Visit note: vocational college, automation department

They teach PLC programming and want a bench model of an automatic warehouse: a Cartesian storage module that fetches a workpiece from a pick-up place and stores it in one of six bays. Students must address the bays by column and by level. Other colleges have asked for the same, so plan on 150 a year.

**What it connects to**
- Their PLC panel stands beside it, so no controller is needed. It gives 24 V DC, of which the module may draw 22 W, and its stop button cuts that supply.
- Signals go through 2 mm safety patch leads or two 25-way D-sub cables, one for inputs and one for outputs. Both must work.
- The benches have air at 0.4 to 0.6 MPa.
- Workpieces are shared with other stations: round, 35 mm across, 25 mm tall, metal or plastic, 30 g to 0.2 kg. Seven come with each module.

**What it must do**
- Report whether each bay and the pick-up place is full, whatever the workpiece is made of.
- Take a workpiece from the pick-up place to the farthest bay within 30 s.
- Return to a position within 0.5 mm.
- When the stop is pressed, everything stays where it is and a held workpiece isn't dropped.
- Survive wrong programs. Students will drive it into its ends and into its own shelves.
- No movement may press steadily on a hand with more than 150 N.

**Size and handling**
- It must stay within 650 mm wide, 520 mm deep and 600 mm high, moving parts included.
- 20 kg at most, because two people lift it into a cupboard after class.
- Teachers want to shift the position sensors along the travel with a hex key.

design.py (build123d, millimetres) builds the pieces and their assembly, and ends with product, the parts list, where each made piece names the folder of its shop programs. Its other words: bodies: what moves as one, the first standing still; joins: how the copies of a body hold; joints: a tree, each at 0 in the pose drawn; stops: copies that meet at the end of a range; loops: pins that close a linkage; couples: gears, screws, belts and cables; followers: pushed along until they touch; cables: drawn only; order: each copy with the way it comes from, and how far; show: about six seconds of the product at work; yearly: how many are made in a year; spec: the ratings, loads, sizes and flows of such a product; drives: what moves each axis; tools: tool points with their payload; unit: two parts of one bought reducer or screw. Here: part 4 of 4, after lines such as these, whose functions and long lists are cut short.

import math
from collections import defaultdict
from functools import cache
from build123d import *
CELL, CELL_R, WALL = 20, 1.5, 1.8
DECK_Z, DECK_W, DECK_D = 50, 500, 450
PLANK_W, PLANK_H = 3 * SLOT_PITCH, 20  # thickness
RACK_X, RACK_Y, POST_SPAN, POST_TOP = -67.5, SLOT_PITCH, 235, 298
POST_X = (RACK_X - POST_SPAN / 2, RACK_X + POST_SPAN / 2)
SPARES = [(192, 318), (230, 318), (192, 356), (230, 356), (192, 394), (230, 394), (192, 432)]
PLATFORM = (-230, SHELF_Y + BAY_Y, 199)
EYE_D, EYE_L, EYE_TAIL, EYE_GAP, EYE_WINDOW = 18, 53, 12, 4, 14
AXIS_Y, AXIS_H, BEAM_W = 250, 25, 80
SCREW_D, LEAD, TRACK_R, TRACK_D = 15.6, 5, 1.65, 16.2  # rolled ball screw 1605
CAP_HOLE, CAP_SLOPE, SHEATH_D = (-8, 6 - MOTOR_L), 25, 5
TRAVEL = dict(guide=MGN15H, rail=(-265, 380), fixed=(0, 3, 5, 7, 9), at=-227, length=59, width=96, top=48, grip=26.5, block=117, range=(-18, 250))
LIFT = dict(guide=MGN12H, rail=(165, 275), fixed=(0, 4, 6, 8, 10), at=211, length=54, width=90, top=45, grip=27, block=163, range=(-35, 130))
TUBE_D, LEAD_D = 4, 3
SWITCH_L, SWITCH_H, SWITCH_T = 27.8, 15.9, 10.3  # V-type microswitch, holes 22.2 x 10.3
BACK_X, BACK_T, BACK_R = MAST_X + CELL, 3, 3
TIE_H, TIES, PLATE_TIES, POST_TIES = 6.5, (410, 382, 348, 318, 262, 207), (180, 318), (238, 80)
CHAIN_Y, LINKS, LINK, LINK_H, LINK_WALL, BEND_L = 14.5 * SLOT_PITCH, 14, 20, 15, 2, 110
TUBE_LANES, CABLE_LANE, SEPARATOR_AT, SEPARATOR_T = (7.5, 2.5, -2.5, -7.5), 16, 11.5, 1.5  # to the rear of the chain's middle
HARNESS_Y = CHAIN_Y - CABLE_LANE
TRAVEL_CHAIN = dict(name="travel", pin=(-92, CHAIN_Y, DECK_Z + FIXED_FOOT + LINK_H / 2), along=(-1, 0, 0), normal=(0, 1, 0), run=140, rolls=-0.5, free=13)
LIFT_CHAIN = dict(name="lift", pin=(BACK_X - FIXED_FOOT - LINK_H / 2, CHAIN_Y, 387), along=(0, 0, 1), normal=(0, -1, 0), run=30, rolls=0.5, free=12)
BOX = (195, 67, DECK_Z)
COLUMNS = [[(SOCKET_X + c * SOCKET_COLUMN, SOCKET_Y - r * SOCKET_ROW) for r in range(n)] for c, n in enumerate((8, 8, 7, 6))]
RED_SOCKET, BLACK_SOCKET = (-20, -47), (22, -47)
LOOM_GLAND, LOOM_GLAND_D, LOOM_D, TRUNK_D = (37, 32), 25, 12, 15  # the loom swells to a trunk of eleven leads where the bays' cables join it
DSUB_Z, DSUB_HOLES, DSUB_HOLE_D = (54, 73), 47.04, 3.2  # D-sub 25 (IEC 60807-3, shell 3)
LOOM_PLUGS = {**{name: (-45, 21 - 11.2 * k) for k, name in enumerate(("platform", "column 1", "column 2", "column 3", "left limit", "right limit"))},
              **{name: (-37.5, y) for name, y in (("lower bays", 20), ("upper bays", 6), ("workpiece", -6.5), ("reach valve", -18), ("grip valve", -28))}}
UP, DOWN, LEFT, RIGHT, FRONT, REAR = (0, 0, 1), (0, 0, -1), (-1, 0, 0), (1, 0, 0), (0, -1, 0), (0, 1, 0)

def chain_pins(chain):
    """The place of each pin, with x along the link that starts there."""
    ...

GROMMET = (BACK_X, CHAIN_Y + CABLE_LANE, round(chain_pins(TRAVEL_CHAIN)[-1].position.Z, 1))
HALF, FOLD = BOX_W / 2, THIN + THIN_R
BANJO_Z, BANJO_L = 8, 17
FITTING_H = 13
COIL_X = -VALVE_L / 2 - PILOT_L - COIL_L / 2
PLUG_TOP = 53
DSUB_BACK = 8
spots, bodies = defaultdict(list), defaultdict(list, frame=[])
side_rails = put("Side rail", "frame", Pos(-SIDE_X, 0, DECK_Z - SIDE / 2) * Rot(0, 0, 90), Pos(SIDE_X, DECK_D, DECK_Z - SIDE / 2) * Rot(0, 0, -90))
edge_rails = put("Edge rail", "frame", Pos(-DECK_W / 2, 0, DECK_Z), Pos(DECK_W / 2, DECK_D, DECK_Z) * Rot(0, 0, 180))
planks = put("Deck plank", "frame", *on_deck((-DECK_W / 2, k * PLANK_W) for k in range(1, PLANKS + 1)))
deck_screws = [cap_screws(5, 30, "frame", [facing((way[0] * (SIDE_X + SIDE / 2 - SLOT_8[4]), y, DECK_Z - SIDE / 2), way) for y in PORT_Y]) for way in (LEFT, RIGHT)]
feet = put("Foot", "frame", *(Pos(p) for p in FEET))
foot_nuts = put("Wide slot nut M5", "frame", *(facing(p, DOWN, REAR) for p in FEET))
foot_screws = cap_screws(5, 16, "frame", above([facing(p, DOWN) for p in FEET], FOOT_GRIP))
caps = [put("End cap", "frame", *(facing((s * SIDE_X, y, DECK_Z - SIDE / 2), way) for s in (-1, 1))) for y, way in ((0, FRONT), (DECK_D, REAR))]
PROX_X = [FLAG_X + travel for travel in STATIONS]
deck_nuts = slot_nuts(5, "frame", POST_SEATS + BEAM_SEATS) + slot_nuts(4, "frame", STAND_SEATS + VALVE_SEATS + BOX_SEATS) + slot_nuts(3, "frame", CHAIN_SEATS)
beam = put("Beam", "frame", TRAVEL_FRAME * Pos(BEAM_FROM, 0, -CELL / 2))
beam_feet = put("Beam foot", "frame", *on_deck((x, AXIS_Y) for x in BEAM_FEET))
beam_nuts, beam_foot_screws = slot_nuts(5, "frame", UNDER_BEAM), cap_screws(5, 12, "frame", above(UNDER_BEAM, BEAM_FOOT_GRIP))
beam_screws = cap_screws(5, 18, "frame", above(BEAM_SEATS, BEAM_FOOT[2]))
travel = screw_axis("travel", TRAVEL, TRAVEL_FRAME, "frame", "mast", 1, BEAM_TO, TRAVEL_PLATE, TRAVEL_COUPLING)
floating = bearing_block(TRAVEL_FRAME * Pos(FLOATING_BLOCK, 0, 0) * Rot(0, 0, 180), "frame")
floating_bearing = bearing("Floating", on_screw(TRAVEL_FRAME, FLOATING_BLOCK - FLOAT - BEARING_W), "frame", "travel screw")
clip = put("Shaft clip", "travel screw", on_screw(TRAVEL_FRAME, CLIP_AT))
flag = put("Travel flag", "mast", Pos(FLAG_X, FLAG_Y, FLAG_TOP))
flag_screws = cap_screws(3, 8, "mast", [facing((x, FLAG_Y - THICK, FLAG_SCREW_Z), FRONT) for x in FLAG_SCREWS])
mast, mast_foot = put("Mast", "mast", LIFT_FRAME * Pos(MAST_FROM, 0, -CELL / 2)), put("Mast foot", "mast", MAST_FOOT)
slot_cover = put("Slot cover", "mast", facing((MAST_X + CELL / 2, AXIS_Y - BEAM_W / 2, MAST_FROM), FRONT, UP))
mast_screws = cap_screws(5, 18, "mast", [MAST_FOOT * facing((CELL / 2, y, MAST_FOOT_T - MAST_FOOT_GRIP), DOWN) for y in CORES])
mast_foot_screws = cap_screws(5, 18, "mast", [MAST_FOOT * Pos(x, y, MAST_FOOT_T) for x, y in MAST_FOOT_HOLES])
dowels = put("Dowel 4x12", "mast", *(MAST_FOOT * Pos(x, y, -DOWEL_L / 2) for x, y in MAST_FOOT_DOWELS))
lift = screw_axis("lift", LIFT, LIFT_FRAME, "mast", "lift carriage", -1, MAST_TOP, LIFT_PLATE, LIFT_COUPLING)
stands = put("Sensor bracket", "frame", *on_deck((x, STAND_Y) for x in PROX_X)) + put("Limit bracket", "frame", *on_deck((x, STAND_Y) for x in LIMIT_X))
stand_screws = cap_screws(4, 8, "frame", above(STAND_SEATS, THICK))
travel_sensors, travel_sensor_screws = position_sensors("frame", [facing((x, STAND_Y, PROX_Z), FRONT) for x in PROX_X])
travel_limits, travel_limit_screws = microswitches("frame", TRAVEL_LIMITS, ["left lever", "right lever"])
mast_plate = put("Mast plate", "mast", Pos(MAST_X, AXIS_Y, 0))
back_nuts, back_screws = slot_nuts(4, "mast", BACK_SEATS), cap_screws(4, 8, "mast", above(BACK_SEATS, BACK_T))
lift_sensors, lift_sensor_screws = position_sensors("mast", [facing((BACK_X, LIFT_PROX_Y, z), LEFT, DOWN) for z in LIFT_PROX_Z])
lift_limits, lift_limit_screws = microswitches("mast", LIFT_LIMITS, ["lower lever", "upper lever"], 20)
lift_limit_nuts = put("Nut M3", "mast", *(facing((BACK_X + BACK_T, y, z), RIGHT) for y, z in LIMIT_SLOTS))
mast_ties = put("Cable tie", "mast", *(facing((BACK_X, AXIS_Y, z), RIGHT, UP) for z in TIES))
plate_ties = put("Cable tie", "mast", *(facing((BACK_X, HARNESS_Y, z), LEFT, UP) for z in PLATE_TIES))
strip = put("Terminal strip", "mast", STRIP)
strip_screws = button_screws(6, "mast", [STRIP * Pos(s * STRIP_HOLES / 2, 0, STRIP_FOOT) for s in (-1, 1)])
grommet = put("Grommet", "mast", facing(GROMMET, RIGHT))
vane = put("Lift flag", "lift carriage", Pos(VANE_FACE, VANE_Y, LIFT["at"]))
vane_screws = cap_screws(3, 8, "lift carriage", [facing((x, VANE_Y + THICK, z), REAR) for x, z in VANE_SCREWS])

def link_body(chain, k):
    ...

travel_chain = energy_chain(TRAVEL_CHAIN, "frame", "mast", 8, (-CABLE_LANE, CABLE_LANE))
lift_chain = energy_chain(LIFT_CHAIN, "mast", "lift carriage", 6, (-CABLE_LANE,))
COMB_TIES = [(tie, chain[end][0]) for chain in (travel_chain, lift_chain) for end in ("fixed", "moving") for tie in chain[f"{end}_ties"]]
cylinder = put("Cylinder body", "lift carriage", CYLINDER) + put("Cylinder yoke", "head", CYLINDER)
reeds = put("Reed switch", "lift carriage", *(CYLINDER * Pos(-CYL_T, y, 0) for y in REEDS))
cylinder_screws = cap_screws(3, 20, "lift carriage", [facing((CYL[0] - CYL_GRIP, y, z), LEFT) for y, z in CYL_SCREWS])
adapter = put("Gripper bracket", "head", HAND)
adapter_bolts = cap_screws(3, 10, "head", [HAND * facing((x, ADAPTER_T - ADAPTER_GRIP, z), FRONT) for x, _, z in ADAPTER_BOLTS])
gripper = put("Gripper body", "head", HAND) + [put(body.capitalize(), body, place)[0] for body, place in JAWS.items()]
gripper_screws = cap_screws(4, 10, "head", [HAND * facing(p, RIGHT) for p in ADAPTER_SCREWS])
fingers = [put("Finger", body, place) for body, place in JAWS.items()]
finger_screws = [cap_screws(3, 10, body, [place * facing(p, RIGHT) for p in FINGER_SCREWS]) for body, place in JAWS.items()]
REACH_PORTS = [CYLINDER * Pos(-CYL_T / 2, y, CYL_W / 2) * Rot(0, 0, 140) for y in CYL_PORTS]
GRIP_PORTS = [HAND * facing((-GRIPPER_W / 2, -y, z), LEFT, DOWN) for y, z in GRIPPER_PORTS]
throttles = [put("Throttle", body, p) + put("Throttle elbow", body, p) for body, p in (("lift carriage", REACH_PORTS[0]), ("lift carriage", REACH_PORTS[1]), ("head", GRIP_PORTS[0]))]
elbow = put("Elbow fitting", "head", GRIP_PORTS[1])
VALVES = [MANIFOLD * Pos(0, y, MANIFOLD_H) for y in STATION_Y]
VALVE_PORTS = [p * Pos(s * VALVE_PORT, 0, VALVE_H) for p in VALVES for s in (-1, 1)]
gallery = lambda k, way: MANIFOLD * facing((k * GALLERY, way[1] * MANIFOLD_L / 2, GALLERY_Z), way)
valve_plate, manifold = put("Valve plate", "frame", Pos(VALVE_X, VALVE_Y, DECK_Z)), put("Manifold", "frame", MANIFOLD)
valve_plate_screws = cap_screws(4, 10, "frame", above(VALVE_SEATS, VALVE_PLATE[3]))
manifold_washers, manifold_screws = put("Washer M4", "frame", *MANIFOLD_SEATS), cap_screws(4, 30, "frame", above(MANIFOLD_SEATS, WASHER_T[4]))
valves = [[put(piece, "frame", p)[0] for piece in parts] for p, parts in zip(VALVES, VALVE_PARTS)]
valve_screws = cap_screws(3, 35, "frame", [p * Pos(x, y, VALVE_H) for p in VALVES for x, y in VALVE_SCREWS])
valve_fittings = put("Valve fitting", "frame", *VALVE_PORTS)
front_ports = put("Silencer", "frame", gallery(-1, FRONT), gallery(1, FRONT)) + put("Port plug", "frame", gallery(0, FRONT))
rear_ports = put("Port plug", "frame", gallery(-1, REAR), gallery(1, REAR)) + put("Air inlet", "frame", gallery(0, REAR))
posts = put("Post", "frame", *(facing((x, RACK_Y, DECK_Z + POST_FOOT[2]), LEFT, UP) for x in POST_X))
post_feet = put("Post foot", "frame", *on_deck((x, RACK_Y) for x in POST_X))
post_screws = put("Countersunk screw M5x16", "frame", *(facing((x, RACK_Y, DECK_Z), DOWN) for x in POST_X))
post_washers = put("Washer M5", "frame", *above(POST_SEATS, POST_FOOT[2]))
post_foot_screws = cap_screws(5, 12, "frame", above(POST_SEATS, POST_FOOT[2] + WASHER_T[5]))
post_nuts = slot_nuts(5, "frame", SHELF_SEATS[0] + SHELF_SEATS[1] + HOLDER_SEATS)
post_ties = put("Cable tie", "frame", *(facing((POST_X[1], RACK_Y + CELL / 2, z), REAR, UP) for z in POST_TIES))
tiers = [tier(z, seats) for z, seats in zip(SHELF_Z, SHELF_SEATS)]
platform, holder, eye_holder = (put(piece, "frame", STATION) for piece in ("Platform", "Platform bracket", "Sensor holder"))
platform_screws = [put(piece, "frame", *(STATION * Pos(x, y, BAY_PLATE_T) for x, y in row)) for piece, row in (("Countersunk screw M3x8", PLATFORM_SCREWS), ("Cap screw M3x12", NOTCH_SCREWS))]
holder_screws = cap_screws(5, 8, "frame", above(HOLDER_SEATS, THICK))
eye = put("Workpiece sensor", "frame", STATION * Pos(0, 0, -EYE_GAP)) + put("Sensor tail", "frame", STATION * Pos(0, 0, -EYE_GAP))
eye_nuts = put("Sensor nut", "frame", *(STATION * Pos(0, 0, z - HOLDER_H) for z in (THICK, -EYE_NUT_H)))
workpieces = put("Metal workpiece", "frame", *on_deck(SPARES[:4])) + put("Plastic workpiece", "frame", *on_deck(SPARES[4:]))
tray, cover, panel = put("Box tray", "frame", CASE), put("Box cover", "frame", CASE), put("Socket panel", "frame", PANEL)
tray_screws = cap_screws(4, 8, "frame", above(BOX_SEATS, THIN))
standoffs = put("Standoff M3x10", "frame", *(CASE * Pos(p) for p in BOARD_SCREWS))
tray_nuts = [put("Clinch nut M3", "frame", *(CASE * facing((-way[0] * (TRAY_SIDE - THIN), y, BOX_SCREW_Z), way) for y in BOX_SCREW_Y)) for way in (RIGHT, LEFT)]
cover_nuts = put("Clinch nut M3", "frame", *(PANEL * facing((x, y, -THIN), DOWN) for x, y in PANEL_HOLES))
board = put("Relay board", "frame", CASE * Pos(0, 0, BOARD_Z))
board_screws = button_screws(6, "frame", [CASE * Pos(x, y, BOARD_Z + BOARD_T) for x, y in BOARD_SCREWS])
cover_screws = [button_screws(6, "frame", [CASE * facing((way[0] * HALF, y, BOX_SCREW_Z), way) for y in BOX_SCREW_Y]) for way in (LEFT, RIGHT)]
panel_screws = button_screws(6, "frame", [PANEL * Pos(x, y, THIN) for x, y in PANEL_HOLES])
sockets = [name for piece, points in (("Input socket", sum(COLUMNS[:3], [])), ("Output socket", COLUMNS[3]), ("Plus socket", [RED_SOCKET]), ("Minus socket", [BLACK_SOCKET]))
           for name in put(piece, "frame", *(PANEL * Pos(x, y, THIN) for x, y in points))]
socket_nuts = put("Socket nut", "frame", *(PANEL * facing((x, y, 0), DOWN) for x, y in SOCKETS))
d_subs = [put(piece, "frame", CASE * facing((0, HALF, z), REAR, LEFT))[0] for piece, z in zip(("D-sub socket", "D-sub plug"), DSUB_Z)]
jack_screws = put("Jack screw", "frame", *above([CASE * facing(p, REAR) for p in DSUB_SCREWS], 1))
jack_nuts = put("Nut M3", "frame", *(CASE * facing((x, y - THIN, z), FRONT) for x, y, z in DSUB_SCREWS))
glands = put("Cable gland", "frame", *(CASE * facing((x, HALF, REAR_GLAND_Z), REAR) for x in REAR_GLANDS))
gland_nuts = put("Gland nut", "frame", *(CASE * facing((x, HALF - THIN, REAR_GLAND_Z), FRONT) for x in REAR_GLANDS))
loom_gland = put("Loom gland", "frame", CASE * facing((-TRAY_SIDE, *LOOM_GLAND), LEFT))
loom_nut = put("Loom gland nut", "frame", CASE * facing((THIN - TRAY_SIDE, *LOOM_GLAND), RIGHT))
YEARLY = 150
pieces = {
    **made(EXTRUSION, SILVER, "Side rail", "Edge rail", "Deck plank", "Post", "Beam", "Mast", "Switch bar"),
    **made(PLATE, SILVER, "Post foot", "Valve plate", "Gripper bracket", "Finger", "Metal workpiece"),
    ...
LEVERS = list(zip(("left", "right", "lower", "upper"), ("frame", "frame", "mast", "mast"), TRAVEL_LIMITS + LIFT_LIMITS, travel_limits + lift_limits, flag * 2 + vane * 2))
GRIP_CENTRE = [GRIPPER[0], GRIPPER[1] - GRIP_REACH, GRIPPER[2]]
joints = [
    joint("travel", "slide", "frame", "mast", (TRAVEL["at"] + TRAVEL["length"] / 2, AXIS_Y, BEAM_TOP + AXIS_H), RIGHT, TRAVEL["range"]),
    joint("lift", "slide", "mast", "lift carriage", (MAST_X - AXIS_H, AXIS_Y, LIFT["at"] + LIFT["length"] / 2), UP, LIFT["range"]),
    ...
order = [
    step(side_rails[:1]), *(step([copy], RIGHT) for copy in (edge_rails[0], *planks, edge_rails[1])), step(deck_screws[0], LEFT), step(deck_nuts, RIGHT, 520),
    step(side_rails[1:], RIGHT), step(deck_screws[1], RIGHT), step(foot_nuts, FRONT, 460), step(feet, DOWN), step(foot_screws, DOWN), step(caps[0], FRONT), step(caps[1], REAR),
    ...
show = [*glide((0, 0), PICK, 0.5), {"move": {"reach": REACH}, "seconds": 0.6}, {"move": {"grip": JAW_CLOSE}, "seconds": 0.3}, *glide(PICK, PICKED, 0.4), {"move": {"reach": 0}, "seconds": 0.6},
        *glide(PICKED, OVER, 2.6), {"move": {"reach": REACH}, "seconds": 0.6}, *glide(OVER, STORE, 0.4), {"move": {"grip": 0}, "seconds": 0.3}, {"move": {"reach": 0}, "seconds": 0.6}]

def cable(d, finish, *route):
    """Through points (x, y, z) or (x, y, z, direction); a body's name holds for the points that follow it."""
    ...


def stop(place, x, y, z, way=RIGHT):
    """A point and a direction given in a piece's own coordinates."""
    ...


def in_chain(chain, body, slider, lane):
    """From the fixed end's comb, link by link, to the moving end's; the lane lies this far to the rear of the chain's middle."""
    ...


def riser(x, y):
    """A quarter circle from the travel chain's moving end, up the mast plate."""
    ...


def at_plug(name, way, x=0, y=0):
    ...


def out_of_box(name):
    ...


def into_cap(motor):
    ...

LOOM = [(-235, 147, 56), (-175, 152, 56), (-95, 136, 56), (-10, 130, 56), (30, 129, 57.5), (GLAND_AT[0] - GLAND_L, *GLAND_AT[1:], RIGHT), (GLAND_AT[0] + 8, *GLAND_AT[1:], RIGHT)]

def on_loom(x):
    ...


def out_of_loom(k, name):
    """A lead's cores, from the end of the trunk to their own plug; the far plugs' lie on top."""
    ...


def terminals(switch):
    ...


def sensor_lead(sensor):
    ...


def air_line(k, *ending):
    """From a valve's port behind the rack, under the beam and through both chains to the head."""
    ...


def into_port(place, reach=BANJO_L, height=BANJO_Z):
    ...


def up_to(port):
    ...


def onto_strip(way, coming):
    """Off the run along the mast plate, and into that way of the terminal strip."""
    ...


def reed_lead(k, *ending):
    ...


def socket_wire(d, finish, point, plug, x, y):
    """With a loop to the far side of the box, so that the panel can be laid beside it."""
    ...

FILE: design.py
SHEATH, GREY_LEAD, PALE = "black rubber", "#4a4a4c plastic", "#dedee2 plastic air tube"
TUBE_BEND, PIN = 14, 2.54
RISER_X, DROP_X = LIFT_CHAIN["pin"][0], chain_pins(LIFT_CHAIN)[-1].position.X
HARNESS_X, TIE_X, POST_TIE_Y = BACK_X - TIE_H, BACK_X + TIE_H, RACK_Y + CELL / 2 + TIE_H
BELOW_TIE, ABOVE_TIE = (HARNESS_X, HARNESS_Y, 168), (HARNESS_X, HARNESS_Y, 326)

# Electrics. The PLC panel, which is outside, feeds 24 V 3 A through its stop button to the red and black sockets.
#   24 V rail: 0.84 A at most, through plug-in fuse F1 1.25 A, under the socket panel, and D1, which blocks a reversed pair of leads.
#   Sensor rail: 24 V 0.1 A through PTC F2 0.2 A, which guards the thin cores.   5 V rail: regulator U1, 30 mA, for the two encoders, whose signals U2 turns into open collectors.
#   The six outputs only signal to transistors Q1 to Q10, and every relay and valve coil is fed from the 24 V rail. So the stop, or a loss of power, brakes both motors
#   and centres the reach valve, which holds the head where it is; the grip valve stays as it was last switched, so that shut jaws stay shut and open ones open.
#   Travel motor (0.5 A rated; U3 on its heat sink holds it to 0.266 A): relays K1 and K2, outputs 1 and 2; cable 6 x 0.14 from the plugs "travel motor" and "travel encoder", with its encoder (inputs 1, 2).
#   Lift motor (the same, U4): relays K3 and K4, outputs 3 and 4; cable 6 x 0.14 from the plugs "lift motor" and "lift encoder" through the travel chain, with its encoder (inputs 3, 4).
#   At rest the relays short each motor, which stops it within 1 mm. Each coil returns through the closed contact of the limit switch that lies ahead.
#   K5 is held in by the reed switch "drawn back" (input 9). With the head out it drops, opens the travel coils' return, and lays R4 across the lift motor,
#   which then creeps at 5 to 8 mm/s with 67 N: neither its force nor its rotor's momentum can bend the head on a shelf.
#   A sensor marks each column and tier, and the PLC counts the rest of the way from its edge with the encoder, 384 counts a millimetre.
#   Reach valve (0.04 A): output 5 on feeds its coil "out", and off its coil "back". Grip valve (0.04 A): output 6 on feeds its coil "open", and off its coil "shut". Workpiece sensor: input 23.
#   Four travel sensors and two travel limits: inputs 11 to 16; six bay switches: inputs 17 to 22. These, the valves and the workpiece sensor reach the box through the loom, each lead with a plug of its own.
#   Two lift sensors, two lift limits and two reed switches: inputs 5 to 10; they meet on the terminal strip, and a cable 10 x 0.14 runs through the travel chain to the plug "mast".
#   All 23 inputs and 6 outputs stand both on the 2 mm sockets and on the two D-subs. Each input has 1 k in series, so that 24 V on a green socket sends only 24 mA through its switch.
#   The cables in the chains are of a grade that bends at 5 diameters; they run at 7.
cables = [
    cable(SHEATH_D, SHEATH, *out_of_box("travel motor"), (243, 200, 62), (262, 238, 68), *into_cap(0)),
    cable(SHEATH_D, SHEATH, *out_of_box("lift motor"), (198, 215, 54), (172, 285, 52.6), (110, 362, 52.6), (20, CHAIN_Y + CABLE_LANE, 52.6, LEFT), *in_chain(TRAVEL_CHAIN, "frame", "mast", CABLE_LANE),
          (BACK_X + BACK_T + 3, *GROMMET[1:], RIGHT), (-122, 350, 132), (-134, 276, 158), *((TIE_X, AXIS_Y, z, UP) for z in TIES[::-1]), (-142, AXIS_Y, 457), (-160, AXIS_Y, 511), (-173, AXIS_Y, 525.5, (-2, 0, 1)), *into_cap(1)),
    cable(SHEATH_D, SHEATH, *out_of_box("mast"), (179, 215, 54), (162, 285, 52.6), (118, 338, 53), (85, 352, 57.5), (20, HARNESS_Y + 2, 57.5), *in_chain(TRAVEL_CHAIN, "frame", "mast", -CABLE_LANE),
          *riser(HARNESS_X, HARNESS_Y), *onto_strip(5, UP)),
    cable(LEAD_D, GREY_LEAD, "mast", sensor_lead(4), *onto_strip(1, UP)), cable(LEAD_D, GREY_LEAD, "mast", sensor_lead(5), *onto_strip(10, DOWN)),
    cable(2.5, SHEATH, "mast", terminals(2), (HARNESS_X, 327, 139, REAR), (*BELOW_TIE, UP), *onto_strip(3, UP)),
    cable(2.5, SHEATH, "mast", terminals(3), (HARNESS_X, 324, 401, REAR), (HARNESS_X, 334, 389, DOWN), (HARNESS_X, 335, 356), (*ABOVE_TIE, DOWN), *onto_strip(9, DOWN)),
    reed_lead(0, (-236, 336, 237, FRONT), (-238.5, 312, 241), (-238, 285, 244, FRONT)),
    reed_lead(1, (-232, 335, 242, FRONT)),
    air_line(0, (DROP_X, CHAIN_Y + TUBE_LANES[0], 225, DOWN), (-246, 315, 176), "head", (-263, 215, 176), *into_port(GRIP_PORTS[0])),
    air_line(1, (DROP_X, CHAIN_Y + TUBE_LANES[1], 225, DOWN), (-238, 305, 174), "head", (-257, 200, 170), *into_port(GRIP_PORTS[1], BANJO_L - 3, BANJO_Z - 0.5)),
    air_line(2, (-245, 351, 224), *up_to(REACH_PORTS[1])),
    air_line(3, (DROP_X, CHAIN_Y + TUBE_LANES[3], 230, DOWN), (-240, 318, 192), (-266, 262, 191), (-262, 250, 226), *up_to(REACH_PORTS[0])),
    cable(LOOM_D, SHEATH, *LOOM[:4], (*LOOM[4], RIGHT)), cable(TRUNK_D, SHEATH, (*LOOM[4], RIGHT), *LOOM[5:]),
    *(cable(LEAD_D, GREY_LEAD, sensor_lead(k), (x - 3, 168, 62), on_loom(x - 8)) for k, x in enumerate(PROX_X)),
    cable(LEAD_D, SHEATH, terminals(0), (-252, 170, 92), (-252, 154, 68), (*LOOM[0], RIGHT)),
    cable(LEAD_D, SHEATH, terminals(1), (122, 171, 86), (105, 158, 60), (70, 134, 58), on_loom(30)),
    *(cable(LEAD_D, SHEATH, stop(valve, COIL_X + 15, 0, PLUG_TOP - 12), (-216 - 4 * k, 93 + 14 * k, 123 - 4 * k), (-218 - 5 * k, 132, 98), on_loom(-215 - 8 * k)) for k, valve in enumerate(VALVES)),
    cable(TUBE_D, SHEATH, (*PLATFORM[:2], PLATFORM[2] - EYE_GAP - EYE_L - EYE_TAIL + 3, DOWN), (-233, 51, 88), (-243, 82, 53, REAR), (-250, 130, 53, REAR), (*LOOM[0], RIGHT)),
    cable(5, SHEATH, terminals(4), (-120, 52, 147), (-76, 63, 162), (-24, 56, 146), (18, 63, 161), (39, 84, 135), (40, 108, 85), on_loom(36)),
    cable(5, SHEATH, stop(spots["Microswitch"][7], 0, -SWITCH_H / 2 - 4, 0), (-115, 48, 267), (-85, 48, 265), (-42, 52, 258), (-5, 48, 265), (25, 46, 265), (POST_X[1], POST_TIE_Y, POST_TIES[0], DOWN), (58, 42, 195), (52, 42, 150),
          (POST_X[1], POST_TIE_Y, POST_TIES[1], DOWN), (64, 68, 53), (78, 100, 57), on_loom(85)),

    cable(2, SHEATH, terminals(5), (-64, 60, 156)), cable(2, SHEATH, terminals(6), (2, 59, 156)),
    cable(2, SHEATH, terminals(8), (-72, 49, 262, RIGHT)), cable(2, SHEATH, terminals(9), (7, 48, 260, RIGHT)),
    *(out_of_loom(k, name) for k, name in enumerate(LOOM_PLUGS)),
    *(cable(1, "grey plastic", (BOX[0], BOX[1] + HALF - DSUB_BACK, DECK_Z + z, FRONT), (BOX[0] - 8, BOX[1] + 32, DECK_Z + 46 + 8 * k), at_plug(name, DOWN)) for k, (z, name) in enumerate(zip(DSUB_Z, ("input cable", "output cable")))),
    *(socket_wire(1, "green plastic", point, "input sockets", (k % 2 - 0.5) * PIN, (6 - k // 2) * PIN) for k, point in enumerate(sum(COLUMNS[:3], []))),
    *(socket_wire(1, "yellow plastic", point, "output sockets", (k - 2.5) * PIN, 0) for k, point in enumerate(COLUMNS[3])),
    socket_wire(1.8, "red plastic", RED_SOCKET, "supply", -2, 0), socket_wire(1.8, "black plastic", BLACK_SOCKET, "supply", 2, 0),
]

product = {
    "name": "Cartesian storage module trainer",
    "yearly": YEARLY,
    "pieces": pieces,
    "bodies": dict(bodies),
    "joins": [*([cap, rail, "press"] for pair in caps for cap, rail in zip(pair, side_rails)), *([pin, travel["carriage"][0], "press"] for pin in dowels),
              *([copy, tray[0], "press"] for copy in standoffs + sum(tray_nuts, [])), *([nut, cover[0], "press"] for nut in cover_nuts),  # they clinch themselves into the sheet
              *([tie, host, "glue"] for row, host in ((mast_ties, mast[0]), (plate_ties, mast_plate[0]), (post_ties, posts[1])) for tie in row),
              *([tie, bracket, "tie"] for tie, bracket in COMB_TIES), [clip[0], travel["screw"][0], "snap"], *([reed, cylinder[0], "clamp"] for reed in reeds),
              *([piece, [*planks, edge_rails[1]][int(y / PLANK_W - 0.5)], "rests"] for piece, (_, y) in zip(workpieces, SPARES))],
    "joints": joints,
    "stops": [{"joint": name, "at": at, "between": [copy, buffer]} for name, size, axis in (("travel", TRAVEL, travel), ("lift", LIFT, lift))
              for at, copy, buffer in zip(size["range"], (axis["carriage"][0], axis["screw"][1]), axis["buffers"])],
    "loops": [{"between": [link_body(chain, LINKS - 1), body], "at": list(chain_pins(chain)[-1].position), "axis": list(chain["normal"])} for chain, body in ((TRAVEL_CHAIN, "mast"), (LIFT_CHAIN, "lift carriage"))],
    "couples": [{"follows": "travel screw", "drive": "travel", "ratio": -360 / LEAD, "between": travel["screw"], "unit": True},
                {"follows": "lift screw", "drive": "lift", "ratio": -360 / LEAD, "between": lift["screw"], "unit": True},
                {"follows": "second jaw", "drive": "grip", "ratio": 1, "between": [gripper[2], gripper[1]], "unit": True}],
    "followers": [{"joint": f"{end} limit", "between": [unit[1], striker], "toward": 1} for end, _, _, unit, striker in LEVERS],
    # Screw axes, 5 mm lead at 90%: 555 N for each ampere over the motor's idle 0.1 A, so 92 N at the board's limit of 0.266 A, and 280 rpm on the 21 V that it leaves.
    # With the head out the lift has 67 N: 81 N with the head's weight, 310 MPa in the cylinder's rods. Reach: two 10 mm bores, drawing back at 0.4 MPa and pushing at 0.6.
    "drives": [{"joint": "travel", "by": travel["motor"][:2], "rated": 92, "peak": 92, "speed": 23},
               {"joint": "lift", "by": lift["motor"][:2], "rated": 67, "peak": 92, "speed": 23},
               {"joint": "reach", "by": cylinder[:2], "rated": 40, "peak": 94, "speed": 100},
               {"joint": "grip", "by": gripper[:2], "rated": 27, "peak": 40, "speed": 20}],
    "tools": [{"on": gripper[0], "at": GRIP_CENTRE, "payload_kg": 0.2}],
    "cables": cables,
    "order": order,
    "show": show,
    "spec": {"size": [560, 457, 530], "grams": 15500, "volts": 24, "watts": 22,
             "flows": [{"of": "air", "bar": 6, "in": list((gallery(0, REAR) * Pos(0, 0, FITTING_H - 1)).position), "out": list((port * Pos(0, 0, FITTING_H - 1)).position), "bore": 2.5} for port in VALVE_PORTS[::3]]},
}
